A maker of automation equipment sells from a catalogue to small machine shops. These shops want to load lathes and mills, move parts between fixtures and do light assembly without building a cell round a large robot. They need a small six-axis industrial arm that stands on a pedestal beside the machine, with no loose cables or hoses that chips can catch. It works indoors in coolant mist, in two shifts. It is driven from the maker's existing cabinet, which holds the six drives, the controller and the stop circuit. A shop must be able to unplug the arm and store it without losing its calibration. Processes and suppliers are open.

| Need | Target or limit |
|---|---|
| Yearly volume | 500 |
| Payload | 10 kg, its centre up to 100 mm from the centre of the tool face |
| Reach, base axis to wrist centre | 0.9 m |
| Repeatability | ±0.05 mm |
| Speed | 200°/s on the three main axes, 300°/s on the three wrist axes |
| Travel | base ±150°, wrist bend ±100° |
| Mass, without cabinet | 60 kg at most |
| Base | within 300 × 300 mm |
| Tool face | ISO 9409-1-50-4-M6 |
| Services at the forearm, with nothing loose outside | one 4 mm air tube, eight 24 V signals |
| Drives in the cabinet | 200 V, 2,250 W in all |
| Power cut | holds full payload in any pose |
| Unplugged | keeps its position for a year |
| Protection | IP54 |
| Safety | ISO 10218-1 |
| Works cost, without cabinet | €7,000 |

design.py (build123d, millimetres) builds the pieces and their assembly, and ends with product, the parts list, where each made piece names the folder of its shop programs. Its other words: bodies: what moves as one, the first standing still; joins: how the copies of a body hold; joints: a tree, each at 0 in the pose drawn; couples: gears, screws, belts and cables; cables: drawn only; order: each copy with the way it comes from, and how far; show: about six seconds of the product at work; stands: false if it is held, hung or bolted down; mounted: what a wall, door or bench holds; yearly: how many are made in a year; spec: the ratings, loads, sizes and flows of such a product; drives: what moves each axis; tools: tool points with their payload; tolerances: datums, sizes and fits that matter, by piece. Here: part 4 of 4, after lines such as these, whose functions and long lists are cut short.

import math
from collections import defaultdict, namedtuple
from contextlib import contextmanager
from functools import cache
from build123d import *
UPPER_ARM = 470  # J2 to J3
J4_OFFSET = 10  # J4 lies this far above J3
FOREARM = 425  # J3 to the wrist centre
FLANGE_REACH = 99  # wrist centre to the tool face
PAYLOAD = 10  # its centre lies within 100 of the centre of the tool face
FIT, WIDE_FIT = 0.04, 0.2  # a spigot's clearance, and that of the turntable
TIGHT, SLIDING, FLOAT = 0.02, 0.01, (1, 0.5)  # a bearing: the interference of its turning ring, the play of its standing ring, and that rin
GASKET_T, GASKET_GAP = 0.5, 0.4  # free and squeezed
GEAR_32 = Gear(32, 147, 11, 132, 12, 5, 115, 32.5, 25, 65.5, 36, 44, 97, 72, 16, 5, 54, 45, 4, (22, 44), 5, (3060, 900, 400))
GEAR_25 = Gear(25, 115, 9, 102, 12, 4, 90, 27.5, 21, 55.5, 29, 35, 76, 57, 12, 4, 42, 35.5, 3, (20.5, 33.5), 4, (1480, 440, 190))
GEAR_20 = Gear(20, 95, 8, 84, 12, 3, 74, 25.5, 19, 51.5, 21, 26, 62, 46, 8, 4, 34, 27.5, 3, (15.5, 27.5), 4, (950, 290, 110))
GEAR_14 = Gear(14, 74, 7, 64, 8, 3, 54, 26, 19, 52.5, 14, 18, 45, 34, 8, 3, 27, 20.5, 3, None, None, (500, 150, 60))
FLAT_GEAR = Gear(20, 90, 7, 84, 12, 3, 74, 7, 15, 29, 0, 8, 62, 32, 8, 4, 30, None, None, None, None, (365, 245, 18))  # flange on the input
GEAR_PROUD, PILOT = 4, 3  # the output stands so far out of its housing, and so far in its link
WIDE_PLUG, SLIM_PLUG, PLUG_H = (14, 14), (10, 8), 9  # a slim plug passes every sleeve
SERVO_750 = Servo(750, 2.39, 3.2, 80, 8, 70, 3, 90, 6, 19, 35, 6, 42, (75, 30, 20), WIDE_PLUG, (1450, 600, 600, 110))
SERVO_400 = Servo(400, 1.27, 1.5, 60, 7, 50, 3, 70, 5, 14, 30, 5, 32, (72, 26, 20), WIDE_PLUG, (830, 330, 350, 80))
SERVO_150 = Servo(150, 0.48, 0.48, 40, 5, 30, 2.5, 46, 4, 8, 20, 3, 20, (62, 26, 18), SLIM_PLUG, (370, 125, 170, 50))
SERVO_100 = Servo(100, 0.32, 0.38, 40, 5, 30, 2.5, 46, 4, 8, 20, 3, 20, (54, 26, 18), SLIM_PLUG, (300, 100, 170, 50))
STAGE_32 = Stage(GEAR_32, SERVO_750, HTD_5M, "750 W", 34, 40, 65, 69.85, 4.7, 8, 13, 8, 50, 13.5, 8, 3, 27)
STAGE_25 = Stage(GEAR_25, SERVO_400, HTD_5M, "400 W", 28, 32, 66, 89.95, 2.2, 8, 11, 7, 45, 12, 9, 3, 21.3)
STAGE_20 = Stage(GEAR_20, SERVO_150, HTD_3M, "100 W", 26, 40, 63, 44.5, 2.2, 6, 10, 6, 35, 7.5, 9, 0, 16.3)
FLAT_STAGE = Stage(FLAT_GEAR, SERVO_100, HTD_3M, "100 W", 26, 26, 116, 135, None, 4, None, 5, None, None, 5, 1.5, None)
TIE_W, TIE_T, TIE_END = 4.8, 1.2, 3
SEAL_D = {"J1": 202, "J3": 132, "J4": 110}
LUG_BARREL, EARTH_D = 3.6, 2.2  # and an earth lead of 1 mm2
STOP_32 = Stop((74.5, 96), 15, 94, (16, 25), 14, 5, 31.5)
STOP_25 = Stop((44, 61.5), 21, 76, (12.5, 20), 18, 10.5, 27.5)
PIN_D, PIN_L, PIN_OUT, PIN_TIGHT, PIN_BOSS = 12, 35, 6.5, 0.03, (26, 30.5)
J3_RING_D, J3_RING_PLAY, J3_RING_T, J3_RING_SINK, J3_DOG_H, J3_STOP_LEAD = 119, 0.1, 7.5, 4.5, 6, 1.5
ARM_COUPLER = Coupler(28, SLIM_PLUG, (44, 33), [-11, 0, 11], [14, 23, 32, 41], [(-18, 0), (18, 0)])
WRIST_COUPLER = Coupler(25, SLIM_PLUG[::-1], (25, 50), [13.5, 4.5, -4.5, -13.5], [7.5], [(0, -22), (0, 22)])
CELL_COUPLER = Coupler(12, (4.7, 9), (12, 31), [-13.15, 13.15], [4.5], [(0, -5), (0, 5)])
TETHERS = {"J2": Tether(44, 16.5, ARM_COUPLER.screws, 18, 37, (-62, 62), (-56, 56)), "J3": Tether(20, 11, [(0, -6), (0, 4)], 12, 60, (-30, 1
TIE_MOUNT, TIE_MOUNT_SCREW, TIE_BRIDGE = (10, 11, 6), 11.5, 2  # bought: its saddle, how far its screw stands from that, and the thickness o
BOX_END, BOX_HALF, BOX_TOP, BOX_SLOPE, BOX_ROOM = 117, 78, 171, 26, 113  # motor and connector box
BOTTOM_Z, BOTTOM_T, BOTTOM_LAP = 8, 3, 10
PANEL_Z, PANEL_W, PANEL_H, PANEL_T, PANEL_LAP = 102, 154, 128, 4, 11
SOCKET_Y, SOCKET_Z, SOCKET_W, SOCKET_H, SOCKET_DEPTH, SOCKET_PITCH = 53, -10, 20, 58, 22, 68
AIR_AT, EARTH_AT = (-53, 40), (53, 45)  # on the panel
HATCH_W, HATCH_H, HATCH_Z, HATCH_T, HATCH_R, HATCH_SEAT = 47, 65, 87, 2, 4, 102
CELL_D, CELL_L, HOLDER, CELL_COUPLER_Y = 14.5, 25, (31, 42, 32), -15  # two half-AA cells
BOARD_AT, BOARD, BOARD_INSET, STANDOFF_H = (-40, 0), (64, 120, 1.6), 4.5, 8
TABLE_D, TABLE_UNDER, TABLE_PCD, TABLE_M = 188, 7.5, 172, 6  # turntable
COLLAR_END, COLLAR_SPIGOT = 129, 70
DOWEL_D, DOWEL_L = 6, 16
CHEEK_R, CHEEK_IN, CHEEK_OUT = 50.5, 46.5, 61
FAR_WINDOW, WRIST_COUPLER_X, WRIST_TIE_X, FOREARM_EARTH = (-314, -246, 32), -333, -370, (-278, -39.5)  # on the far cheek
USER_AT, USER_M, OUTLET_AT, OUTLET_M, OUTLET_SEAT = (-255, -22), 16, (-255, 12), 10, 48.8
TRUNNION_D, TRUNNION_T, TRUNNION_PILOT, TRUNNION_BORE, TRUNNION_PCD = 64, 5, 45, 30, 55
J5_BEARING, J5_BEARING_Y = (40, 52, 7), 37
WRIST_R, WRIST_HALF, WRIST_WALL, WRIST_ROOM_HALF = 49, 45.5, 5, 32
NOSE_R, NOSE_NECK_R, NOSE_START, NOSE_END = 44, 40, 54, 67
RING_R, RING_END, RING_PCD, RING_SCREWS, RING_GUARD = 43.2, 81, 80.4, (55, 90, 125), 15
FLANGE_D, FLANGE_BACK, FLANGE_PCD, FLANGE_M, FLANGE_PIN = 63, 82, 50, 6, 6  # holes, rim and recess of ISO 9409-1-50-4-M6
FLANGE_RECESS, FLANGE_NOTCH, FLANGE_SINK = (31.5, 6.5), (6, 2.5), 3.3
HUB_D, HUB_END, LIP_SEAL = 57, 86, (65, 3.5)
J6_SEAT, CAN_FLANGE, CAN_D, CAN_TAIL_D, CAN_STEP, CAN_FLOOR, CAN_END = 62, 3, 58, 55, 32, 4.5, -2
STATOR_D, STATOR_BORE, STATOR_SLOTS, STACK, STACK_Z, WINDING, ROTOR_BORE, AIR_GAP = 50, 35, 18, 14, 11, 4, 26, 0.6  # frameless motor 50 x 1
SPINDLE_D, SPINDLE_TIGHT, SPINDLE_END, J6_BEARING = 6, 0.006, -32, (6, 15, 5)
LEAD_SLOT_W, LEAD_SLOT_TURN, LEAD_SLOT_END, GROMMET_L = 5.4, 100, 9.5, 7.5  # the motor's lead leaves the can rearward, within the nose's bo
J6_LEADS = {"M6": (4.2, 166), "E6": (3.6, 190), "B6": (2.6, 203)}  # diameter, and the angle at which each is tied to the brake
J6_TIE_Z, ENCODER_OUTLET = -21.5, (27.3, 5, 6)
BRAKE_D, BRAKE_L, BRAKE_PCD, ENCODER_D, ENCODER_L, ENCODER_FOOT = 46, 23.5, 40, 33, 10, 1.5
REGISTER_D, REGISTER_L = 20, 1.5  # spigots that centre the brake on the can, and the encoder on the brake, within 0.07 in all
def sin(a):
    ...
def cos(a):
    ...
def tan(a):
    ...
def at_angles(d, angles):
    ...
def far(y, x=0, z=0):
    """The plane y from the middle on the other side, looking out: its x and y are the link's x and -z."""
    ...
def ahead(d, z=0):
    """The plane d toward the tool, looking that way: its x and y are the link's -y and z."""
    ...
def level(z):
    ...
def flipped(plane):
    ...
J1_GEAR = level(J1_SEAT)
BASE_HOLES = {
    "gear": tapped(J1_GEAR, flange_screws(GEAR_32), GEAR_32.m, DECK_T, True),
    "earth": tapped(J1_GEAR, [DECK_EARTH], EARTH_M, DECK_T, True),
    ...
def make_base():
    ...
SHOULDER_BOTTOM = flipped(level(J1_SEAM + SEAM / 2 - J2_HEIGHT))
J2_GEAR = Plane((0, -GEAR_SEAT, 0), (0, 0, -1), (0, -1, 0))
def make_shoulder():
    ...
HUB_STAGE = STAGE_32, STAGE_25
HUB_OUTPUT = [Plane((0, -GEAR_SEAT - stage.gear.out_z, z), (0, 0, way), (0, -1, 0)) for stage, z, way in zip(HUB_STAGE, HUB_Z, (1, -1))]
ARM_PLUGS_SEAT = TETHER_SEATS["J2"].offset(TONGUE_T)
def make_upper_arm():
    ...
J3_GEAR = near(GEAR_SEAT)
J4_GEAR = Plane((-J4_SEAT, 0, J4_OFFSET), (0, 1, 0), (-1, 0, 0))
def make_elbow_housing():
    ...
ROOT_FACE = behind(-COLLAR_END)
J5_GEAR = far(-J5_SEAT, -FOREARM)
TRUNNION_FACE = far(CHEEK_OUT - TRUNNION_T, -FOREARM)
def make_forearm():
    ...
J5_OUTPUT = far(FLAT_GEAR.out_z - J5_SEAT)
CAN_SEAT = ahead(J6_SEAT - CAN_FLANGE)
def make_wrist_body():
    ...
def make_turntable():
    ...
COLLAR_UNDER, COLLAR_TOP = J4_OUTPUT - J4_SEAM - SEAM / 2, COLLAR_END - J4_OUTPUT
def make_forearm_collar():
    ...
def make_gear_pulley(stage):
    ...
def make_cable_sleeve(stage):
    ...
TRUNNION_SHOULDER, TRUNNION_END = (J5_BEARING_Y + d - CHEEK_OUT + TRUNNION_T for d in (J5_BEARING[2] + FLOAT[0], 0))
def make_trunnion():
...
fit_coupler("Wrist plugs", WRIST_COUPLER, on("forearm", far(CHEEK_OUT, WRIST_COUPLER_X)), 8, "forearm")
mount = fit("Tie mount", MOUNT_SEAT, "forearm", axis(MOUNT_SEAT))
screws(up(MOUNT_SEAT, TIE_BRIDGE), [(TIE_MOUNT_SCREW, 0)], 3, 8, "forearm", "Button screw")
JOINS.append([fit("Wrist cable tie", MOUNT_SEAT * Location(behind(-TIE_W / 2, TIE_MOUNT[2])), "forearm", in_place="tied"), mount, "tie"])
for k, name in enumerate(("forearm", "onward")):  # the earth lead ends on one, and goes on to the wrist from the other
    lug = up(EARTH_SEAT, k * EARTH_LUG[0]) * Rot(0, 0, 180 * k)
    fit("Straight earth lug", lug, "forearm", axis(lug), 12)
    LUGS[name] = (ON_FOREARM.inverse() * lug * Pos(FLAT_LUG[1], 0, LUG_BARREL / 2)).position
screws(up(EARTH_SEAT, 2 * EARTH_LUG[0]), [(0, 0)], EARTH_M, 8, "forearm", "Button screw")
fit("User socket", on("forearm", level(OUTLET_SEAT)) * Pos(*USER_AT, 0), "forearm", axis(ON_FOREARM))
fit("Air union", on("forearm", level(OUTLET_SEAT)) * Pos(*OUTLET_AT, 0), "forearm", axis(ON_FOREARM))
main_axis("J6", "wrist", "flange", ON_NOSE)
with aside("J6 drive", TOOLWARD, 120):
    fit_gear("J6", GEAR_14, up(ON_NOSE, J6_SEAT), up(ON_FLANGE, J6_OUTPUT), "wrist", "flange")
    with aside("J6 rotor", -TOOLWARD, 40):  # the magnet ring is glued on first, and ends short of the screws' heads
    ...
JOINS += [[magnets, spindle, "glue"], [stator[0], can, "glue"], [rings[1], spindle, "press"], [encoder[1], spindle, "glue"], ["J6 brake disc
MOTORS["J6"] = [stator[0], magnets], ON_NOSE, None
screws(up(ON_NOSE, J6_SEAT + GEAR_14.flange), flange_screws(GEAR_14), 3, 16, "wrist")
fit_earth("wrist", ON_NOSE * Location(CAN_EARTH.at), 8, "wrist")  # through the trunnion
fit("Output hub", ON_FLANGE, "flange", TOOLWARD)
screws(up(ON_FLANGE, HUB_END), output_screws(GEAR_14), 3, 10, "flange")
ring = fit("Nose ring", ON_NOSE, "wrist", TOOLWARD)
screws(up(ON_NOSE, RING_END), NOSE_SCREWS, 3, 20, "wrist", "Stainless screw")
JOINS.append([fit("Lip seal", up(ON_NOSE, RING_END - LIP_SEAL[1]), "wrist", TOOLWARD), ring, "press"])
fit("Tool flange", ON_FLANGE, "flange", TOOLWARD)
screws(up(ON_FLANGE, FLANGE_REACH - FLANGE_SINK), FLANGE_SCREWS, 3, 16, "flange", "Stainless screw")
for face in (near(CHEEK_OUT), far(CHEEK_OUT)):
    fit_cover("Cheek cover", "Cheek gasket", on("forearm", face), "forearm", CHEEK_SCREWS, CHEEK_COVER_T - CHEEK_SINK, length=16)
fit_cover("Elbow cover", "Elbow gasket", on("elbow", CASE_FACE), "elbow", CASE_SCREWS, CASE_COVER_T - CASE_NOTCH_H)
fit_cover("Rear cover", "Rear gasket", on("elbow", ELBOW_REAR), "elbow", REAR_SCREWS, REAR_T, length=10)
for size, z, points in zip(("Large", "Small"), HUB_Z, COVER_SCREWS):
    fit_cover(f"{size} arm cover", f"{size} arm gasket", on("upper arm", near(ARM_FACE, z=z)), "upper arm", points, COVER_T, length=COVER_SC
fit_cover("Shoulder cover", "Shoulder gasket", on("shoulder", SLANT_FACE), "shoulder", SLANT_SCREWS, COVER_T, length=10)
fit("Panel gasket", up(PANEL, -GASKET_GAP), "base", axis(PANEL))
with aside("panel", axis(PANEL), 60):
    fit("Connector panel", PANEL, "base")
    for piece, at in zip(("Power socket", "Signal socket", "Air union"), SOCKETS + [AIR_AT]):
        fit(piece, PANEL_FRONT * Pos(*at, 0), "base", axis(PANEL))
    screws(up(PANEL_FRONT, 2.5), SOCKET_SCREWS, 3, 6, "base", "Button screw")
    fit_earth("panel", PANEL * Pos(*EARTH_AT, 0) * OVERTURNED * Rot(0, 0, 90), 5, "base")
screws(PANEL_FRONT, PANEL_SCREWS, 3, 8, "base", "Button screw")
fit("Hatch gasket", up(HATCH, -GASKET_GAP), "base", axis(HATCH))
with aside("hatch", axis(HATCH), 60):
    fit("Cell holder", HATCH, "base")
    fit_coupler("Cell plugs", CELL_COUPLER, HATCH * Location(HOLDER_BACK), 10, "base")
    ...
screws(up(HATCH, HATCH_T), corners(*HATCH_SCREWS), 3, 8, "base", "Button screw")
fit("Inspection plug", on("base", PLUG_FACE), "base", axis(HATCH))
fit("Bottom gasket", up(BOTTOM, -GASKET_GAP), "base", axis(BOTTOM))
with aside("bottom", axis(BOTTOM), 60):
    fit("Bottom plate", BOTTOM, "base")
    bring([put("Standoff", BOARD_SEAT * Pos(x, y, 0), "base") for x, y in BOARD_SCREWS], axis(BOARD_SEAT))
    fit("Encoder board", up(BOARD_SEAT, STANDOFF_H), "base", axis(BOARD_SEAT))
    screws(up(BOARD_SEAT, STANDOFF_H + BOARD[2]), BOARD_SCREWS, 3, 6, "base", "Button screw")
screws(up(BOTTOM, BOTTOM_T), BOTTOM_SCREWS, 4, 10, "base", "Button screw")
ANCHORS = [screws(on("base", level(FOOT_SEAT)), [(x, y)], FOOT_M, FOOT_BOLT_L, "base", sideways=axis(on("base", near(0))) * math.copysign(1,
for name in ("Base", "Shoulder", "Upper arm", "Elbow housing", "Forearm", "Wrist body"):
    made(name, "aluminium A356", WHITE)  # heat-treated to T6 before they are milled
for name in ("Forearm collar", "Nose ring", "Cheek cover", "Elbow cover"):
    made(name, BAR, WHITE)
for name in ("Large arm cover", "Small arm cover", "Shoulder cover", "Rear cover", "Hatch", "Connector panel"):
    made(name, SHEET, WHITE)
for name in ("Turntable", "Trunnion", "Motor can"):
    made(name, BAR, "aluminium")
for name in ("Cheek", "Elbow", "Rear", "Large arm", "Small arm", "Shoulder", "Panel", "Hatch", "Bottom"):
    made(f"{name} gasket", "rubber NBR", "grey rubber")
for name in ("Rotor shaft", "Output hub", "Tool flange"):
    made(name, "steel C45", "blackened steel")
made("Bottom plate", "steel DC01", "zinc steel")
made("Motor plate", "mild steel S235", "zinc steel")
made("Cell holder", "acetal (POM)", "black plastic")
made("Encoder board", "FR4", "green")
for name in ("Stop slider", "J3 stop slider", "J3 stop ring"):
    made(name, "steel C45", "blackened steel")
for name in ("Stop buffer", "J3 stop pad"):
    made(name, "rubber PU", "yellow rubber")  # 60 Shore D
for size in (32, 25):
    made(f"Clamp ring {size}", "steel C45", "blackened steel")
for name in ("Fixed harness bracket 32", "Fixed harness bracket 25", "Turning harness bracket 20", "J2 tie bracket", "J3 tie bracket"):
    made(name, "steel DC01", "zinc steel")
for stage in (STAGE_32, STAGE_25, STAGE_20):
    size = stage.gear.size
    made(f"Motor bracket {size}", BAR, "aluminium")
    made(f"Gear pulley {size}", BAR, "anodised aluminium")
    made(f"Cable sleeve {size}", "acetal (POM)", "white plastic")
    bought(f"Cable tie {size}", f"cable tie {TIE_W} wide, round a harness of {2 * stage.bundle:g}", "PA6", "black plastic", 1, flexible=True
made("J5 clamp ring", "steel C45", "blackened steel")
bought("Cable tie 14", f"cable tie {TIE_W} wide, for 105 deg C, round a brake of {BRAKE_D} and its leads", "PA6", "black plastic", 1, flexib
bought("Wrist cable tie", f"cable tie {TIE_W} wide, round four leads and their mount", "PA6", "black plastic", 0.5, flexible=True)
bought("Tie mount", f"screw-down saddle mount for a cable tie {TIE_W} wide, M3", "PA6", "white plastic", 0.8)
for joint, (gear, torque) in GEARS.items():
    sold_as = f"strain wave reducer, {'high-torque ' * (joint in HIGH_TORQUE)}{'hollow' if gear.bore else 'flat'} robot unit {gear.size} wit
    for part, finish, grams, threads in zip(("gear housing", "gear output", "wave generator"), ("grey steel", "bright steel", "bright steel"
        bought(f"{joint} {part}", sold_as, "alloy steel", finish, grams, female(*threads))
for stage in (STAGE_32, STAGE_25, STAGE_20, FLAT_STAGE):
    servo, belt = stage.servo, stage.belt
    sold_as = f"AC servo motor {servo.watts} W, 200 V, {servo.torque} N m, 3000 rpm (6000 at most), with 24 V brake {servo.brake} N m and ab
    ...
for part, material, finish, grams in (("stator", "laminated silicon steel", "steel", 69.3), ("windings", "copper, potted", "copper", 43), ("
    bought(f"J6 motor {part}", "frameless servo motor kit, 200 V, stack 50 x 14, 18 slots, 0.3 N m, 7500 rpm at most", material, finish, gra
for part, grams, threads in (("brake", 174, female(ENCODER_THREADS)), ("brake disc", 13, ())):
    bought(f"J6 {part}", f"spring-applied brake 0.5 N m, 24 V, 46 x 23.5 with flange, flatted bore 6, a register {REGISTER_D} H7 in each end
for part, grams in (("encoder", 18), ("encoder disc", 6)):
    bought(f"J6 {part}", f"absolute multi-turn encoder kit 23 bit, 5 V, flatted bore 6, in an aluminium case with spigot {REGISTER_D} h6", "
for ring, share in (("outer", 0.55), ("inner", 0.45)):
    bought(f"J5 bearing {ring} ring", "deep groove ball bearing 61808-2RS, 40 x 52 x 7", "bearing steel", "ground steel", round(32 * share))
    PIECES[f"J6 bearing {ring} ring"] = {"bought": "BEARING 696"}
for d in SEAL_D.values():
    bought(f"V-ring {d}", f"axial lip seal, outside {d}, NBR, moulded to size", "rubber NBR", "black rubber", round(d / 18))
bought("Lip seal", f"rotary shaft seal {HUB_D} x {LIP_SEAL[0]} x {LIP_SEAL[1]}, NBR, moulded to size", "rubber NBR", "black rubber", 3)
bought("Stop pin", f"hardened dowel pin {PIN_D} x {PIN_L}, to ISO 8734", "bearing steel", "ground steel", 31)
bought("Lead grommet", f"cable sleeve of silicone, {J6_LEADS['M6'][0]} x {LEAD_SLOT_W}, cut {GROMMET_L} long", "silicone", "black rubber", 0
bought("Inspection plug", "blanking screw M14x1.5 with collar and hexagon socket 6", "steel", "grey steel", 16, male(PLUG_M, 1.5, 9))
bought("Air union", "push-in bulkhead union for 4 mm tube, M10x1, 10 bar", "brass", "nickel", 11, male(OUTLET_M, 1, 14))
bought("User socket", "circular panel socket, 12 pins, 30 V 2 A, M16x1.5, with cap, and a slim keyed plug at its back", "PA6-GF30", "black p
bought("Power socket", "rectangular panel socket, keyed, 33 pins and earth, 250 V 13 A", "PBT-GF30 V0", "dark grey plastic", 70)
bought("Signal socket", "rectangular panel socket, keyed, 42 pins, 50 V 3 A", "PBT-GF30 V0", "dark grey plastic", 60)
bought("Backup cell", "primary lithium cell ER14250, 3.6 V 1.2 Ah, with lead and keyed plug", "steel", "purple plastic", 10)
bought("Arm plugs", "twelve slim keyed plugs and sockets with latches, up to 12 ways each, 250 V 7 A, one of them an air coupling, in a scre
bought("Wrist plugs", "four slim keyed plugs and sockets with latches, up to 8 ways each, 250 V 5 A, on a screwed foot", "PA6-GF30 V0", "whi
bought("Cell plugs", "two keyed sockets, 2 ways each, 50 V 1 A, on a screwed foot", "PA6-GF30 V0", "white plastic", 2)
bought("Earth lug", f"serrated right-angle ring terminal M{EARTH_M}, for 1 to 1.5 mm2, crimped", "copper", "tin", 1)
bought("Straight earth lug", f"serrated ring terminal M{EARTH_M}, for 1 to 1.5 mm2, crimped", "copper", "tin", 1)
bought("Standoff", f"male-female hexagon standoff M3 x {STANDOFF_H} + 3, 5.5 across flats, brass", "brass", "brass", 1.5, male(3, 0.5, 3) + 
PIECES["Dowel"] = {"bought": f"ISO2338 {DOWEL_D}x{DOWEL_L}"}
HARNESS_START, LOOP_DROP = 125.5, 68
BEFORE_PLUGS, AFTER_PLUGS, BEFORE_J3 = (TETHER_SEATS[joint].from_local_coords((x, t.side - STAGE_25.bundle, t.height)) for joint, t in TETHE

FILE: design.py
LOOP_WAY, BEAM_WAY, LAY = -BEFORE_PLUGS.Y, -BEFORE_J3.Y, (AFTER_PLUGS.Z - TIE_W, BEFORE_J3.Z - TIE_W)
LOWER = {  # the harness's middle line in each link, and the radius of its bends: from the base to the arm's plugs
    "base": ([(0, 0, HARNESS_START), (0, 0, 132)], 0),
    "shoulder": ([(0, 0, -171), (0, 0, -142), (63, 0, -118), (63, 0, 0), (0, 0, 0), (0, -48.5, 0)], 31),
    "upper arm": ([(0, -168, 0), (0, -LOOP_WAY, 0), (0, -LOOP_WAY, -LOOP_DROP), (BEFORE_PLUGS.X, -LOOP_WAY, -LOOP_DROP), BEFORE_PLUGS + (0, 0, TIE_W)], 29),
}
UPPER = {  # from the end of its lay in the beam to the forearm's tie
    "upper arm": ([(0, -BEAM_WAY, LAY[1]), (0, -BEAM_WAY, UPPER_ARM), (0, -170, UPPER_ARM)], 32),
    "elbow": ([(0, -53, 0), (0, -36, 0), (0, 0, J4_OFFSET), (-50, 0, J4_OFFSET)], 22),
    "forearm": ([(-213, 0, 0)], 0),
}
BEND = 3.7  # radius of a single cable's bends, in diameters
SOCKET_BACK, BOARD_TOP = BOX_END + GASKET_GAP + PANEL_T - SOCKET_DEPTH, BOTTOM_Z - GASKET_GAP + STANDOFF_H + BOARD[2]
ENCODER_PLUGS = {joint: (12, 40 - 16 * k) for k, joint in enumerate(("J1", "J2", "J5", "J6", "J4", "J3"))}
TRUNK_PLUG, CELL_PLUGS = (-16, 0), [(-18, -46), (-6, -52)]
# The board's leads lie in slack loops, so that they are plugged with the bottom plate held below the base, and the cells with the hatch drawn out
SLACK_Y, SLACK_Z = 76, {"J1": 42, "J2": 47, "J5": 52, "J6": 52, "J4": 47, "J3": 42}  # an encoder lead's loop: how far it reaches to the side, and its height
SLACK_X = {"J2": 8, "J5": 24, "J6": 30, "J4": 2, "J3": 10}  # where it turns back to the harness
CELL_SLACK_X, CELL_SLACK_Z = (-74, -68), (60, 57)  # a cell lead's loop
CHEEK_WAY, TRUNNION_WAY, U_TURN = CHEEK_OUT + 8, 3, 14
UPWARD = Vector(0, 0, 1)


def run(link, points, radius):
    """Stations (link, place, heading) along straight lines with round bends."""
    points = [Vector(p) for p in points]
    ways = [(b - a).normalized() for a, b in zip(points, points[1:])] or [Vector(-1, 0, 0)]
    stations = [(link, points[0], ways[0])]
    for corner, a, b in zip(points[1:], ways, ways[1:]):
        reach = radius * tan(a.get_angle(b) / 2)
        stations += [(link, corner - a * reach, a), (link, corner + b * reach, b)]
    return stations + [(link, points[-1], ways[-1])] * (len(points) > 1)


def along(link, curve, count):
    """Stations on a curve from 0 to 1."""
    return [(link, curve(k / count), (curve(k / count + 0.001) - curve(k / count - 0.001)).normalized()) for k in range(count + 1)]


def beside(trunk, offset):
    """A lead's stations beside a middle line that starts upward. It is untwisted at the zero marks."""
    heading, stations = UPWARD, []
    for link in trunk:
        for _, place, way in run(link, *trunk[link]):
            if heading.get_angle(way) > 0.01:
                offset = offset.rotate(Axis((0, 0, 0), heading.cross(way)), heading.get_angle(way))
            heading = way
            stations.append((link, place + offset, way))
    return stations


def in_lower(d, slot, source):
    """From its source in the base into its slot (radius, angle), and along the lower harness."""
    x, y = at_angles(2 * slot[0], [slot[1]])[0]
    return run("base", [*source(x, y), (x, y, HARNESS_START)], BEND * d)[:-1] + beside(LOWER, Vector(x, y))


def in_upper(slot):
    """The leads are laid half a turn round each other in the beam."""
    offset = Vector(*at_angles(2 * slot[0], [slot[1] + 90])[0])
    
    def lay(t):
        ease = t * t * (3 - 2 * t)
        middle = AFTER_PLUGS + (BEFORE_J3 - AFTER_PLUGS) * ease
        return Vector(middle.X, middle.Y, LAY[0] + (LAY[1] - LAY[0]) * t) + offset.rotate(Axis.Z, 180 * (ease - 1))

    return along("upper arm", lay, 5)[:-1] + beside(UPPER, offset)


def branch(d, stations, link, skip, straight, *points):
    """Leaves the harness so many stations into a link, and runs along points."""
    k = [station[0] for station in stations].index(link) + skip
    _, place, way = stations[k]
    return stations[:k] + run(link, [place, place + way * straight, *points], BEND * d)


def cable(d, finish, stations):
    places = [(link, FRAMES[link] * Pos(place), Rot(FRAMES[link].orientation) * Pos(way)) for link, place, way in stations]
    return {"d": d, "finish": finish, "through": [[link, listed(place.position), listed(way.position)] for link, place, way in places]}


def short(d, finish, *points):
    return cable(d, finish, run("base", points, BEND * d))


def middling(d, finish, slot, source, *end):
    return cable(d, finish, branch(d, in_lower(d, slot, source), *end))


def arm_plug(plug, side, across=0):
    """The station on one end of a plug (way, tier) in the J2 hub."""
    return "upper arm", ARM_PLUGS_SEAT.from_local_coords((side * ARM_COUPLER.length / 2, ARM_COUPLER.ways[plug[0]] + across, ARM_COUPLER.tiers[plug[1]])), UPWARD


def beyond(d, finish, slot, start, last, *end):
    return cable(d, finish, [start] + branch(d, in_upper(slot), last, 0, *end))


def long(d, finish, slot, source, plug, *end, upper_slot=None):
    """Two leads: from the base to a plug in the J2 hub, and from there to the end in the last link."""
    return [cable(d, finish, in_lower(d, slot, source) + [arm_plug(plug, -1)]), beyond(d, finish, upper_slot or slot, arm_plug(plug, 1), *end)]


def from_socket(y, z, *by):
    """Level from a socket to the harness, by way of points (x, y)."""
    return lambda a, b: [(u, v, z) for u, v in [(SOCKET_BACK, y), *(by or [(a, y)]), (a, b)]]


def on_board(at, z=BOARD_TOP):
    return BOARD_AT[0] + at[0], BOARD_AT[1] + at[1], z


def to_side(joint):
    """Up from an encoder's plug on the board, and out toward the nearer wall."""
    x, y, z = on_board(ENCODER_PLUGS[joint], SLACK_Z[joint])
    return [on_board(ENCODER_PLUGS[joint]), (x, y, z), (x, math.copysign(SLACK_Y, y), z)]


def from_board(joint):
    out = to_side(joint)
    _, y, z = out[-1]
    return lambda a, b: [*out, (SLACK_X[joint], y, z), (a, b, z)]


def from_union(a, b):
    y, z = AIR_AT[0], PANEL_Z + AIR_AT[1]
    return [(SOCKET_BACK + 8, y, z), (75, y, z), (20, y, 87), (-36, y, 87), (-36, b, 87), (a, b, 87)]


def into_plug(joint, link, which, way, straight):
    """The last straight into a motor's power (0) or encoder (1) plug: through its side, or along x into its top."""
    _, flange, servo = MOTORS[joint]
    top = joint == "J5"
    middle = (FRAMES[link].inverse() * flange * Pos(servo.side / 2 + PLUG_H * (1 if top else 0.6), 0, plug_z(servo)[which])).position
    end = middle - Vector(way) * (0 if top else servo.plug[0] / 2)
    return end - Vector(way) * straight, end


def wrist_plug(k):
    """The last straight into the plug."""
    return [(WRIST_COUPLER_X + WRIST_COUPLER.length / 2 + straight, CHEEK_WAY, -WRIST_COUPLER.ways[k]) for straight in (8, 0)]


def to_wrist_plug(k, z):
    """Out of the forearm's far window, and along under the cheek cover."""
    return (-251, 30, z), (-270, CHEEK_WAY, z), *wrist_plug(k)


def into_wrist(d, finish, k, loop, stations):
    """From its plug through the tie, round a loop (side, reach ahead of J5, radius) under the cheek cover, through the trunnion, and on to its stations in the wrist."""
    (side, reach, radius), (x, _, z), way, start = loop, stations[0][1], -WRIST_COUPLER.ways[k], WRIST_COUPLER_X - WRIST_COUPLER.length / 2
    (across, above, _), lag = on_saddle()[k], 3 * (k in (1, 2))
    tied = [(WRIST_TIE_X + a, CHEEK_OUT + TIE_MOUNT[2] + above, -across) for a in (8, -11 - lag)]
    flat = [(25 - lag - FOREARM, side), (-FOREARM - reach, side), (-FOREARM - reach, z), (x - FOREARM, z)]
    return cable(d, finish, run("forearm", [(start, CHEEK_WAY, way), (start - 5, CHEEK_WAY, way), *tied, *[(a, CHEEK_WAY, b) for a, b in flat], (x - FOREARM, CHEEK_WAY - 17, z)], radius) + stations)


def by_brake(d, angle, z):
    return ahead(z).from_local_coords(on_brake(d, angle))


def under_tie(lead, z):
    """In from the trunnion, and rearward along the brake as far as z."""
    corner = by_brake(*J6_LEADS[lead], -TRUNNION_WAY)
    return run("wrist", [(corner.X, WRIST_HALF, corner.Z), corner, by_brake(*J6_LEADS[lead], z)], 3.1 * J6_LEADS[lead][0])


def to_j6_windings():
    """Behind the tie the lead turns round, and passes under it again into the can's slot."""
    d, angle = J6_LEADS["M6"]
    turn = lambda t: by_brake(d, (angle + LEAD_SLOT_TURN) / 2 + (angle - LEAD_SLOT_TURN) / 2 * cos(180 * t), J6_TIE_Z - U_TURN * sin(180 * t))
    return under_tie("M6", J6_TIE_Z)[:-1] + along("wrist", turn, 4) + run("wrist", [by_brake(d, LEAD_SLOT_TURN, STACK_Z - WINDING / 2)], 0)


def cell_leads(k):
    """From a cell to its socket behind the holder, and from there round its loop to the board."""
    x, y, z = CELL_COUPLER.ways[k], HOLDER[2] - HATCH_SEAT + 5.5, HATCH_Z + CELL_COUPLER_Y
    loop = [(a, b, CELL_SLACK_Z[k]) for a, b in ((x, y), (CELL_SLACK_X[k], y), (CELL_SLACK_X[k], 0))]
    return [short(1.2, "red rubber", (x, (k + 0.5) * CELL_D - HATCH_SEAT, HATCH_Z), (x, y, HATCH_Z), (x, y, z + CELL_COUPLER.length / 2)),
            short(1.2, "red rubber", (x, y, z - CELL_COUPLER.length / 2), *loop, on_board(CELL_PLUGS[k], 36), on_board(CELL_PLUGS[k]))]


POWER, SIGNAL, EARTH, OUTER = "orange rubber", "green rubber", "yellow rubber", SOCKET_Y + 5
M6, E6, B6 = (d for d, _ in J6_LEADS.values())
M1_PLUG = into_plug("J1", "base", 0, (0, -1, 0), SOCKET_Y - 12)
DECK_LUG, SHOULDER_LUG, ARM_LUG, ELBOW_LUG, FOREARM_LUG, ONWARD_LUG, WRIST_LUG, PANEL_LUG = LUGS.values()
CABLES = [
    short(7, POWER, (SOCKET_BACK, M1_PLUG[0].Y, M1_PLUG[0].Z), *M1_PLUG),  # M1
    middling(7, POWER, (9.7, 150), from_socket(OUTER, 98), "shoulder", 6, 10, *into_plug("J2", "shoulder", 0, (0, 0, -1), 56)),  # M2, laced into the harness as far as the J2 tie, like E2
    *long(5, POWER, (8.9, 330), from_socket(OUTER, 88, (40, OUTER)), (2, 3), "elbow", 26, (36, -20, -6), *into_plug("J3", "elbow", 0, (1, 0, 0), 36)),  # M3
    *long(4.2, POWER, (8.9, 30), from_socket(OUTER, 108), (0, 3), "elbow", 67, *into_plug("J4", "elbow", 0, (0, 1, 0), 25)),  # M4
    *long(4.2, POWER, (4.4, 60), from_socket(OUTER, 81, (33, OUTER)), (0, 2), "forearm", 14, *into_plug("J5", "forearm", 0, (-1, 0, 0), 12)),  # M5
    *long(M6, POWER, (4.4, 240), from_socket(OUTER, 66, (32, OUTER)), (2, 1), "forearm", 17, *to_wrist_plug(2, 14)),
    into_wrist(M6, POWER, 2, (33, 24, 13), to_j6_windings()),
    *long(B6, POWER, (0, 0), from_socket(OUTER, 74, (32, OUTER)), (1, 1), "forearm", 28, *to_wrist_plug(1, -15)),
    into_wrist(B6, POWER, 1, (-28, 17, 9), under_tie("B6", CAN_END - BRAKE_L + 1)),
    short(4.2, SIGNAL, *to_side("J1"), *into_plug("J1", "base", 1, (0, -1, 0), SLACK_Y - WIDE_PLUG[0] / 2)),  # E1
    middling(4.2, SIGNAL, (8.9, 90), from_board("J2"), "shoulder", 6, 10, *into_plug("J2", "shoulder", 1, (0, 0, -1), 40)),  # E2
    *long(4.2, SIGNAL, (8.9, 270), from_board("J3"), (2, 2), "elbow", 43, (56, 8, 26), *into_plug("J3", "elbow", 1, (1, 0, 0), 21)),  # E3
    *long(3.6, SIGNAL, (8.9, 210), from_board("J4"), (2, 0), "elbow", 23, *into_plug("J4", "elbow", 1, (0, 1, 0), 32)),  # E4
    *long(3.6, SIGNAL, (4.4, 0), from_board("J5"), (1, 3), "forearm", 21, *into_plug("J5", "forearm", 1, (-1, 0, 0), 12)),  # E5
    *long(E6, SIGNAL, (4.4, 300), from_board("J6"), (1, 2), "forearm", 15, *to_wrist_plug(0, -23)),
    into_wrist(E6, SIGNAL, 0, (-33, 24, 13), under_tie("E6", CAN_END - BRAKE_L - ENCODER_FOOT)),
    *long(4.2, "grey rubber", (4.4, 120), from_socket(-SOCKET_Y, 80, (-46, -SOCKET_Y), (-46, 17)), (0, 1), "forearm", 14, (*USER_AT, 8), (*USER_AT, OUTLET_SEAT - 12)),  # user signals
    *long(4, "blue plastic", (4.4, 180), from_union, (1, 0), "forearm", 26, (*OUTLET_AT, 8), (*OUTLET_AT, OUTLET_SEAT - 14)),  # air tube
    short(7, SIGNAL, (SOCKET_BACK, -SOCKET_Y, 70), (on_board(TRUNK_PLUG)[0], -SOCKET_Y, 70), on_board(TRUNK_PLUG, 70), on_board(TRUNK_PLUG)),  # signal trunk
    short(2.5, EARTH, (SOCKET_BACK, PANEL_LUG.Y, 117), (85, PANEL_LUG.Y, 117), (85, PANEL_LUG.Y, PANEL_LUG.Z), PANEL_LUG),
    short(2.5, EARTH, (SOCKET_BACK, DECK_LUG.Y, 117), (DECK_LUG.X, DECK_LUG.Y, 117), DECK_LUG),
    middling(2.5, EARTH, (8.9, 60), from_socket(OUTER, 112.5), "shoulder", 6, 60, (SHOULDER_LUG.X, -10, SHOULDER_LUG.Z), SHOULDER_LUG),
    middling(2.5, EARTH, (8.9, 0), from_socket(OUTER, 103.5), "upper arm", 7, 10, (30, -218, 0), (ARM_LUG.X, -218, ARM_LUG.Z), ARM_LUG),
    beyond(EARTH_D, EARTH, (8.9, 180), arm_plug((0, 0), 1, 3), "elbow", 14, (ELBOW_LUG.X, -39, ELBOW_LUG.Z), ELBOW_LUG),  # its way in the plug is bridged to the next lead's
    *long(EARTH_D, EARTH, (8.9, 180), from_socket(OUTER, 92.5), (0, 0), "forearm", 9, (-232, 0, 20), (-253, 30, 21), (-253, FOREARM_LUG.Y, 21), (-253, FOREARM_LUG.Y, FOREARM_LUG.Z), FOREARM_LUG, upper_slot=(6.2, 150)),
    cable(EARTH_D, EARTH, run("forearm", [ONWARD_LUG, ONWARD_LUG - (6, 0, 0), *wrist_plug(3)], BEND * EARTH_D)),
    into_wrist(EARTH_D, EARTH, 3, (38, 29, 13), run("wrist", [(WRIST_LUG.X, WRIST_HALF, WRIST_LUG.Z), WRIST_LUG], 0)),
    *cell_leads(0),
    *cell_leads(1),
]

def placed(piece, shape):
    return [place * shape for place in PLACES[piece]]


if __name__ == "__main__":
    assembly = Compound(children=[
        *placed("Base", make_base()),  # Base
        *placed("Gear pulley 32", make_gear_pulley(STAGE_32)),  # Gear pulley 32
        *placed("Turntable", make_turntable()),  # Turntable
        *placed("Cable sleeve 32", make_cable_sleeve(STAGE_32)),  # Cable sleeve 32
        *placed("Shoulder", make_shoulder()),  # Shoulder
        *placed("Motor bracket 32", make_motor_bracket(STAGE_32)),  # Motor bracket 32
        *placed("Fixed harness bracket 32", make_harness_bracket(STAGE_32, True)),  # Fixed harness bracket 32
        *placed("Upper arm", make_upper_arm()),  # Upper arm
        *placed("Elbow housing", make_elbow_housing()),  # Elbow housing
        *placed("Gear pulley 25", make_gear_pulley(STAGE_25)),  # Gear pulley 25
        *placed("Gear pulley 20", make_gear_pulley(STAGE_20)),  # Gear pulley 20
        *placed("Motor bracket 25", make_motor_bracket(STAGE_25)),  # Motor bracket 25
        *placed("Fixed harness bracket 25", make_harness_bracket(STAGE_25, True)),  # Fixed harness bracket 25
        *placed("Motor bracket 20", make_motor_bracket(STAGE_20)),  # Motor bracket 20
        *placed("Cable sleeve 25", make_cable_sleeve(STAGE_25)),  # Cable sleeve 25
        *placed("Forearm collar", make_forearm_collar()),  # Forearm collar
        *placed("Cable sleeve 20", make_cable_sleeve(STAGE_20)),  # Cable sleeve 20
        *placed("Turning harness bracket 20", make_harness_bracket(STAGE_20, False)),  # Turning harness bracket 20
        *placed("Forearm", make_forearm()),  # Forearm
        *placed("Wrist body", make_wrist_body()),  # Wrist body
        *placed("Trunnion", make_trunnion()),  # Trunnion
        *placed("Motor plate", make_flat(motor_plate())),  # Motor plate
        *placed("Rotor shaft", make_rotor_shaft()),  # Rotor shaft
        *placed("Motor can", make_motor_can()),  # Motor can
        *placed("Output hub", make_output_hub()),  # Output hub
        *placed("Nose ring", make_nose_ring()),  # Nose ring
        *placed("Tool flange", make_tool_flange()),  # Tool flange
        *placed("Cheek gasket", make_flat(gasket("cheek"))),  # Cheek gasket
        *placed("Cheek cover", make_cheek_cover()),  # Cheek cover
        *placed("Elbow gasket", make_flat(gasket("elbow"))),  # Elbow gasket
        *placed("Elbow cover", make_elbow_cover()),  # Elbow cover
        *placed("Rear gasket", make_flat(gasket("rear"))),  # Rear gasket
        *placed("Rear cover", make_flat(rear_cover())),  # Rear cover
        *placed("Large arm gasket", make_flat(gasket("large"))),  # Large arm gasket
        *placed("Large arm cover", make_flat(hub_cover(0))),  # Large arm cover
        *placed("Small arm gasket", make_flat(gasket("small"))),  # Small arm gasket
        *placed("Small arm cover", make_flat(hub_cover(1))),  # Small arm cover
        *placed("Shoulder gasket", make_flat(gasket("shoulder"))),  # Shoulder gasket
        *placed("Shoulder cover", make_flat(shoulder_cover())),  # Shoulder cover
        *placed("Panel gasket", make_flat(gasket("panel"))),  # Panel gasket
        *placed("Connector panel", make_flat(connector_panel())),  # Connector panel
        *placed("Hatch gasket", make_flat(gasket("hatch"))),  # Hatch gasket
        *placed("Cell holder", make_cell_holder()),  # Cell holder
        *placed("Hatch", make_flat(hatch())),  # Hatch
        *placed("Bottom gasket", make_flat(gasket("bottom"))),  # Bottom gasket
        *placed("Bottom plate", make_flat(bottom_plate())),  # Bottom plate
        *placed("Encoder board", make_encoder_board()),  # Encoder board
        *placed("Stop slider", make_stop_slider(STOP_32)),  # Stop slider
        *placed("Stop buffer", make_flat(stop_buffer(STOP_32))),  # Stop buffer
        *placed("J3 stop ring", make_j3_stop_ring()),  # J3 stop ring
        *placed("J3 stop slider", make_stop_slider(STOP_25)),  # J3 stop slider
        *placed("J3 stop pad", make_flat(stop_buffer(STOP_25))),  # J3 stop pad
        *placed("J2 tie bracket", make_tie_bracket(TETHERS["J2"])),  # J2 tie bracket
        *placed("J3 tie bracket", make_tie_bracket(TETHERS["J3"])),  # J3 tie bracket
        *placed("Clamp ring 32", make_flat(clamp_ring(STAGE_32))),  # Clamp ring 32
        *placed("Clamp ring 25", make_flat(clamp_ring(STAGE_25))),  # Clamp ring 25
        *placed("J5 clamp ring", make_flat(j5_clamp_ring())),  # J5 clamp ring
        *placed("Earth lug", make_earth_lug()),  # Earth lug
        *placed("Straight earth lug", make_straight_lug()),  # Straight earth lug
        *placed("J1 gear housing", make_gear_housing(GEAR_32)),  # J1 gear housing
        *placed("J1 gear output", make_gear_output(GEAR_32)),  # J1 gear output
        *placed("J1 wave generator", make_wave_generator(GEAR_32)),  # J1 wave generator
        *placed("Stop pin", make_dowel(PIN_D, PIN_L)),  # Stop pin
        *placed("V-ring 202", make_v_ring(SEAL_D["J1"])),  # V-ring 202
        *placed("Dowel", make_dowel(DOWEL_D, DOWEL_L)),  # Dowel
        *placed("Cable tie 32", make_cable_tie(STAGE_32)),  # Cable tie 32
        *placed("Motor 750 W stator", make_servo_stator(SERVO_750)),  # Motor 750 W stator
        *placed("Motor 750 W rotor", make_servo_rotor(SERVO_750)),  # Motor 750 W rotor
        *placed("Motor 750 W brake", make_servo_brake(SERVO_750)),  # Motor 750 W brake
        *placed("Motor 750 W encoder", make_servo_encoder(SERVO_750)),  # Motor 750 W encoder
        *placed("Motor pulley 750 W", make_motor_pulley(STAGE_32)),  # Motor pulley 750 W
        *placed("Belt 325-5M", make_belt(STAGE_32)),  # Belt 325-5M
        *placed("J2 gear housing", make_gear_housing(GEAR_32)),  # J2 gear housing
        *placed("J2 gear output", make_gear_output(GEAR_32)),  # J2 gear output
        *placed("J2 wave generator", make_wave_generator(GEAR_32)),  # J2 wave generator
        *placed("J3 gear housing", make_gear_housing(GEAR_25)),  # J3 gear housing
        *placed("J3 gear output", make_gear_output(GEAR_25)),  # J3 gear output
        *placed("J3 wave generator", make_wave_generator(GEAR_25)),  # J3 wave generator
        *placed("J4 gear housing", make_gear_housing(GEAR_20)),  # J4 gear housing
        *placed("J4 gear output", make_gear_output(GEAR_20)),  # J4 gear output
        *placed("J4 wave generator", make_wave_generator(GEAR_20)),  # J4 wave generator
        *placed("Cable tie 25", make_cable_tie(STAGE_25)),  # Cable tie 25
        *placed("Motor 150 W stator", make_servo_stator(SERVO_150)),  # Motor 150 W stator
        *placed("Motor 150 W rotor", make_servo_rotor(SERVO_150)),  # Motor 150 W rotor
        *placed("Motor 150 W brake", make_servo_brake(SERVO_150)),  # Motor 150 W brake
        *placed("Motor 150 W encoder", make_servo_encoder(SERVO_150)),  # Motor 150 W encoder
        *placed("Motor 100 W stator", make_servo_stator(SERVO_100)),  # Motor 100 W stator
        *placed("Motor 100 W rotor", make_servo_rotor(SERVO_100)),  # Motor 100 W rotor
        *placed("Motor 100 W brake", make_servo_brake(SERVO_100)),  # Motor 100 W brake
        *placed("Motor 100 W encoder", make_servo_encoder(SERVO_100)),  # Motor 100 W encoder
        *placed("Motor pulley 100 W", make_motor_pulley(STAGE_20)),  # Motor pulley 100 W
        *placed("Cable tie 20", make_cable_tie(STAGE_20)),  # Cable tie 20
        *placed("Belt 189-3M", make_belt(STAGE_20)),  # Belt 189-3M
        *placed("Motor 400 W stator", make_servo_stator(SERVO_400)),  # Motor 400 W stator
        *placed("Motor 400 W rotor", make_servo_rotor(SERVO_400)),  # Motor 400 W rotor
        *placed("Motor 400 W brake", make_servo_brake(SERVO_400)),  # Motor 400 W brake
        *placed("Motor 400 W encoder", make_servo_encoder(SERVO_400)),  # Motor 400 W encoder
        *placed("Motor pulley 400 W", make_motor_pulley(STAGE_25)),  # Motor pulley 400 W
        *placed("Belt 330-5M", make_belt(STAGE_25)),  # Belt 330-5M
        *placed("V-ring 132", make_v_ring(SEAL_D["J3"])),  # V-ring 132
        *placed("V-ring 110", make_v_ring(SEAL_D["J4"])),  # V-ring 110
        *placed("J5 bearing outer ring", make_bearing_ring(J5_BEARING, True)),  # J5 bearing outer ring
        *placed("J5 bearing inner ring", make_bearing_ring(J5_BEARING, False)),  # J5 bearing inner ring
        *placed("J5 gear housing", make_gear_housing(FLAT_GEAR)),  # J5 gear housing
        *placed("J5 gear output", make_gear_output(FLAT_GEAR)),  # J5 gear output
        *placed("J5 wave generator", make_wave_generator(FLAT_GEAR)),  # J5 wave generator
        *placed("Belt 348-3M", make_belt(FLAT_STAGE)),  # Belt 348-3M
        *placed("Arm plugs", make_coupler(ARM_COUPLER)),  # Arm plugs
        *placed("Wrist plugs", make_coupler(WRIST_COUPLER)),  # Wrist plugs
        *placed("Tie mount", make_tie_mount()),  # Tie mount
        *placed("Wrist cable tie", make_saddle_tie()),  # Wrist cable tie
        *placed("User socket", make_user_socket()),  # User socket
        *placed("Air union", make_air_union()),  # Air union
        *placed("J6 gear housing", make_gear_housing(GEAR_14)),  # J6 gear housing
        *placed("J6 gear output", make_gear_output(GEAR_14)),  # J6 gear output
        *placed("J6 wave generator", make_wave_generator(GEAR_14)),  # J6 wave generator
        *placed("J6 motor rotor", make_magnet_rotor()),  # J6 motor rotor
        *placed("J6 bearing outer ring", make_bearing_ring(J6_BEARING, True)),  # J6 bearing outer ring
        *placed("J6 bearing inner ring", make_bearing_ring(J6_BEARING, False)),  # J6 bearing inner ring
        *placed("J6 motor stator", make_stator_stack()),  # J6 motor stator
        *placed("J6 motor windings", make_stator_windings()),  # J6 motor windings
        *placed("J6 brake", make_brake_body()),  # J6 brake
        *placed("J6 brake disc", make_brake_disc()),  # J6 brake disc
        *placed("J6 encoder", make_encoder_head()),  # J6 encoder
        *placed("J6 encoder disc", make_encoder_disc()),  # J6 encoder disc
        *placed("Lead grommet", make_grommet()),  # Lead grommet
        *placed("Cable tie 14", make_wrist_tie()),  # Cable tie 14
        *placed("Lip seal", make_lip_seal()),  # Lip seal
        *placed("Power socket", make_panel_socket(11)),  # Power socket
        *placed("Signal socket", make_panel_socket(14)),  # Signal socket
        *placed("Cell plugs", make_coupler(CELL_COUPLER)),  # Cell plugs
        *placed("Backup cell", make_cell()),  # Backup cell
        *placed("Inspection plug", make_screw_plug()),  # Inspection plug
        *placed("Standoff", make_standoff()),  # Standoff
        *placed("Button screw M3x10", make_screw(3, 10, "button")),  # Button screw M3x10
        *placed("Button screw M3x6", make_screw(3, 6, "button")),  # Button screw M3x6
        *placed("Button screw M3x8", make_screw(3, 8, "button")),  # Button screw M3x8
        *placed("Button screw M4x10", make_screw(4, 10, "button")),  # Button screw M4x10
        *placed("Button screw M4x5", make_screw(4, 5, "button")),  # Button screw M4x5
        *placed("Button screw M4x8", make_screw(4, 8, "button")),  # Button screw M4x8
        *placed("Cap screw M12x45", make_screw(12, 45)),  # Cap screw M12x45
        *placed("Cap screw M3x10", make_screw(3, 10)),  # Cap screw M3x10
        *placed("Cap screw M3x12", make_screw(3, 12)),  # Cap screw M3x12
        *placed("Cap screw M3x16", make_screw(3, 16)),  # Cap screw M3x16
        *placed("Cap screw M3x22", make_screw(3, 22)),  # Cap screw M3x22
        *placed("Cap screw M3x25", make_screw(3, 25)),  # Cap screw M3x25
        *placed("Cap screw M3x30", make_screw(3, 30)),  # Cap screw M3x30
        *placed("Cap screw M4x10", make_screw(4, 10)),  # Cap screw M4x10
        *placed("Cap screw M4x12", make_screw(4, 12)),  # Cap screw M4x12
        *placed("Cap screw M4x16", make_screw(4, 16)),  # Cap screw M4x16
        *placed("Cap screw M4x20", make_screw(4, 20)),  # Cap screw M4x20
        *placed("Cap screw M4x22", make_screw(4, 22)),  # Cap screw M4x22
        *placed("Cap screw M4x25", make_screw(4, 25)),  # Cap screw M4x25
        *placed("Cap screw M4x35", make_screw(4, 35)),  # Cap screw M4x35
        *placed("Cap screw M4x45", make_screw(4, 45)),  # Cap screw M4x45
        *placed("Cap screw M5x16", make_screw(5, 16)),  # Cap screw M5x16
        *placed("Cap screw M5x20", make_screw(5, 20)),  # Cap screw M5x20
        *placed("Cap screw M5x25", make_screw(5, 25)),  # Cap screw M5x25
        *placed("Cap screw M5x50", make_screw(5, 50)),  # Cap screw M5x50
        *placed("Cap screw M6x16", make_screw(6, 16)),  # Cap screw M6x16
        *placed("Cap screw M6x25", make_screw(6, 25)),  # Cap screw M6x25
        *placed("Set screw M10x10", make_screw(10, 10, "set")),  # Set screw M10x10
        *placed("Set screw M3x5", make_screw(3, 5, "set")),  # Set screw M3x5
        *placed("Set screw M4x8", make_screw(4, 8, "set")),  # Set screw M4x8
        *placed("Set screw M8x10", make_screw(8, 10, "set")),  # Set screw M8x10
        *placed("Stainless screw M3x16", make_screw(3, 16)),  # Stainless screw M3x16
        *placed("Stainless screw M3x20", make_screw(3, 20)),  # Stainless screw M3x20
        *placed("Stainless screw M4x10", make_screw(4, 10)),  # Stainless screw M4x10
        *placed("Stainless screw M4x12", make_screw(4, 12)),  # Stainless screw M4x12
        *placed("Stainless screw M4x16", make_screw(4, 16)),  # Stainless screw M4x16
    ])

# Rated and peak torque in N m: within what the motor gives through belt and gear (75% efficient, 70% from J4 on) and what the gear bears
# (its permitted mean and repeated peak; the figure in its name is the nominal one at 2000 rpm). Speed in degrees a second.
# With the payload 100 beyond or beside the tool face, the worst pose asks 233 of J2, 89 of J3, 20.5 of J4 and J5, and 9.8 of J6.
DRIVES = {"J1": (160, 304, 280), "J2": (250, 450, 240), "J3": (105, 200, 280), "J4": (25, 56, 450), "J5": (22, 54, 360), "J6": (11, 23, 550)}


def held_to(grade, at, d, position=None, x=0, y=0):
    """The band of a bore or spigot of diameter d, which lies just under a plane on its axis, and the zone of that axis."""
    return {"at": listed(at.from_local_coords((x, y, -1))), "d": d, "size": grade, **({"position": position} if position else {})}


def reamed_to(holes, position):
    return [held_to("H7", holes.at.offset(-3), holes.d, position, x, y) for x, y in holes.points]


# The seats of gears, bearings and motors, and every pilot and pin that locates one piece on another
IN_LINE, RECHUCKED, ACROSS_FORK, CENTRED = 0.02, 0.03, 0.04, 0.05
FITS = {
    "Base": [held_to("H8", J1_GEAR, GEAR_32.body), *reamed_to(BASE_HOLES["pins"], CENTRED)],
    "Turntable": [held_to("H8", Plane.XY, GEAR_32.out_d), held_to("h8", level(STAGE_32.web - 1), TABLE_D - WIDE_FIT, CENTRED)],
    "Shoulder": [held_to("H8", J2_GEAR, GEAR_32.body), held_to("H8", SHOULDER_BOTTOM.offset(-1), TABLE_D)],
    "Upper arm": [held_to("H8", output, stage.gear.out_d) for output, stage in zip(HUB_OUTPUT, HUB_STAGE)],
    "Elbow housing": [held_to("H7", J3_GEAR, GEAR_25.body), held_to("H7", J4_GEAR, GEAR_20.body)],
    "J3 stop ring": [held_to("H9", level(J3_RING_T), J3_RING_BORE)],
    "Forearm collar": [held_to("H8", Plane.XY, GEAR_20.out_d), held_to("h7", level(COLLAR_TOP + PILOT), COLLAR_SPIGOT - FIT, CENTRED)],
    "Forearm": [held_to("H7", flipped(J5_GEAR), FLAT_GEAR.body), held_to("H7", TRUNNION_FACE, TRUNNION_PILOT, ACROSS_FORK), held_to("H7", ROOT_FACE, COLLAR_SPIGOT)],
    "Wrist body": [held_to("H7", J5_OUTPUT, FLAT_GEAR.out_d), held_to("JS7", far(WRIST_HALF), J5_BEARING[1] - TIGHT, IN_LINE), held_to("H7", CAN_SEAT, CAN_D)],
    "Trunnion": [held_to("h7", flipped(level(TRUNNION_END)), J5_BEARING[0] - SLIDING), held_to("h7", Plane.XY, TRUNNION_PILOT - FIT, IN_LINE)],
    "Motor can": [held_to("H8", level(J6_SEAT), GEAR_14.body), held_to("H7", level(CAN_FLOOR), J6_BEARING[1] + SLIDING, IN_LINE),
                  held_to("H8", level(STACK_Z + STACK), STATOR_D + 0.05, CENTRED), held_to("h7", level(J6_SEAT - CAN_FLANGE), CAN_D - FIT, CENTRED),
                  held_to("h6", flipped(level(CAN_END - REGISTER_L)), REGISTER_D - SLIDING, RECHUCKED)],
    "Rotor shaft": [held_to("js6", level(CAN_FLOOR), SPINDLE_D + SPINDLE_TIGHT), held_to("h7", level(ROTOR_Z[1]), ROTOR_BORE - 0.03, CENTRED), held_to("H7", level(J6_INPUT + PILOT), GEAR_14.in_d, IN_LINE)],
    "Output hub": [held_to("H8", level(J6_OUTPUT), GEAR_14.out_d), held_to("h7", level(HUB_END), HUB_D - FIT, CENTRED)],
    "Nose ring": [held_to("H9", flipped(level(NOSE_END)), RING_BORE), held_to("H8", level(RING_END), LIP_SEAL[0])],
    "Tool flange": [held_to("H7", level(HUB_END), HUB_D), held_to("h8", TOOL_FACE.offset(-1), FLANGE_D, CENTRED), held_to("H7", TOOL_FACE, FLANGE_RECESS[0], CENTRED), *reamed_to(FLANGE_HOLES[1], CENTRED)],
}
for stage in (STAGE_32, STAGE_25, STAGE_20):
    FITS[f"Gear pulley {stage.gear.size}"] = [held_to("H8", level(PILOT), stage.gear.in_d)]
    FITS[f"Motor bracket {stage.gear.size}"] = [held_to("H8", level(stage.plate), stage.servo.pilot, x=stage.centres)]

product = {
    "name": "Six-axis industrial robot arm, 10 kg, 0.9 m",
    "yearly": 500,
    "pieces": PIECES,
    "bodies": dict(BODIES),
    "joins": JOINS,
    "joints": JOINTS,
    "couples": COUPLES,
    "drives": [{"joint": joint, "by": MOTORS[joint][0], "rated": rated, "peak": peak, "speed": speed, "brake": True} for joint, (rated, peak, speed) in DRIVES.items()],
    "tools": [{"on": "Tool flange-1", "at": listed(up(ON_FLANGE, FLANGE_REACH).position), "payload_kg": PAYLOAD}],
    "cables": CABLES,
    "tolerances": {piece: {"general": "ISO 2768-mK", "features": features} for piece, features in FITS.items()},
    "order": STEPS[0],
    "stands": False,
    "mounted": ["Base-1", *ANCHORS],
    "show": [
        {"move": {"J1": -30, "J2": -70, "J3": -10, "J5": -30}, "seconds": 1.4},
        {"move": {"J2": -35, "J3": 5, "J5": -80, "J6": 90}, "seconds": 0.8},
        {"move": {"J1": 125, "J4": 90, "J5": 60, "J6": -270}, "seconds": 1.6},
        {"move": {"J2": -75, "J3": 10, "J4": 0, "J5": -45}, "seconds": 1},
        {"move": {"J1": 0, "J2": 0, "J3": 0, "J5": 0, "J6": 0}, "seconds": 1.4},
    ],
    "spec": {
        "grams": 54000,
        "volts": 200,
        "watts": 2250,
        "mates": [["Tool flange-1", "PCD 50"]],
    },
}
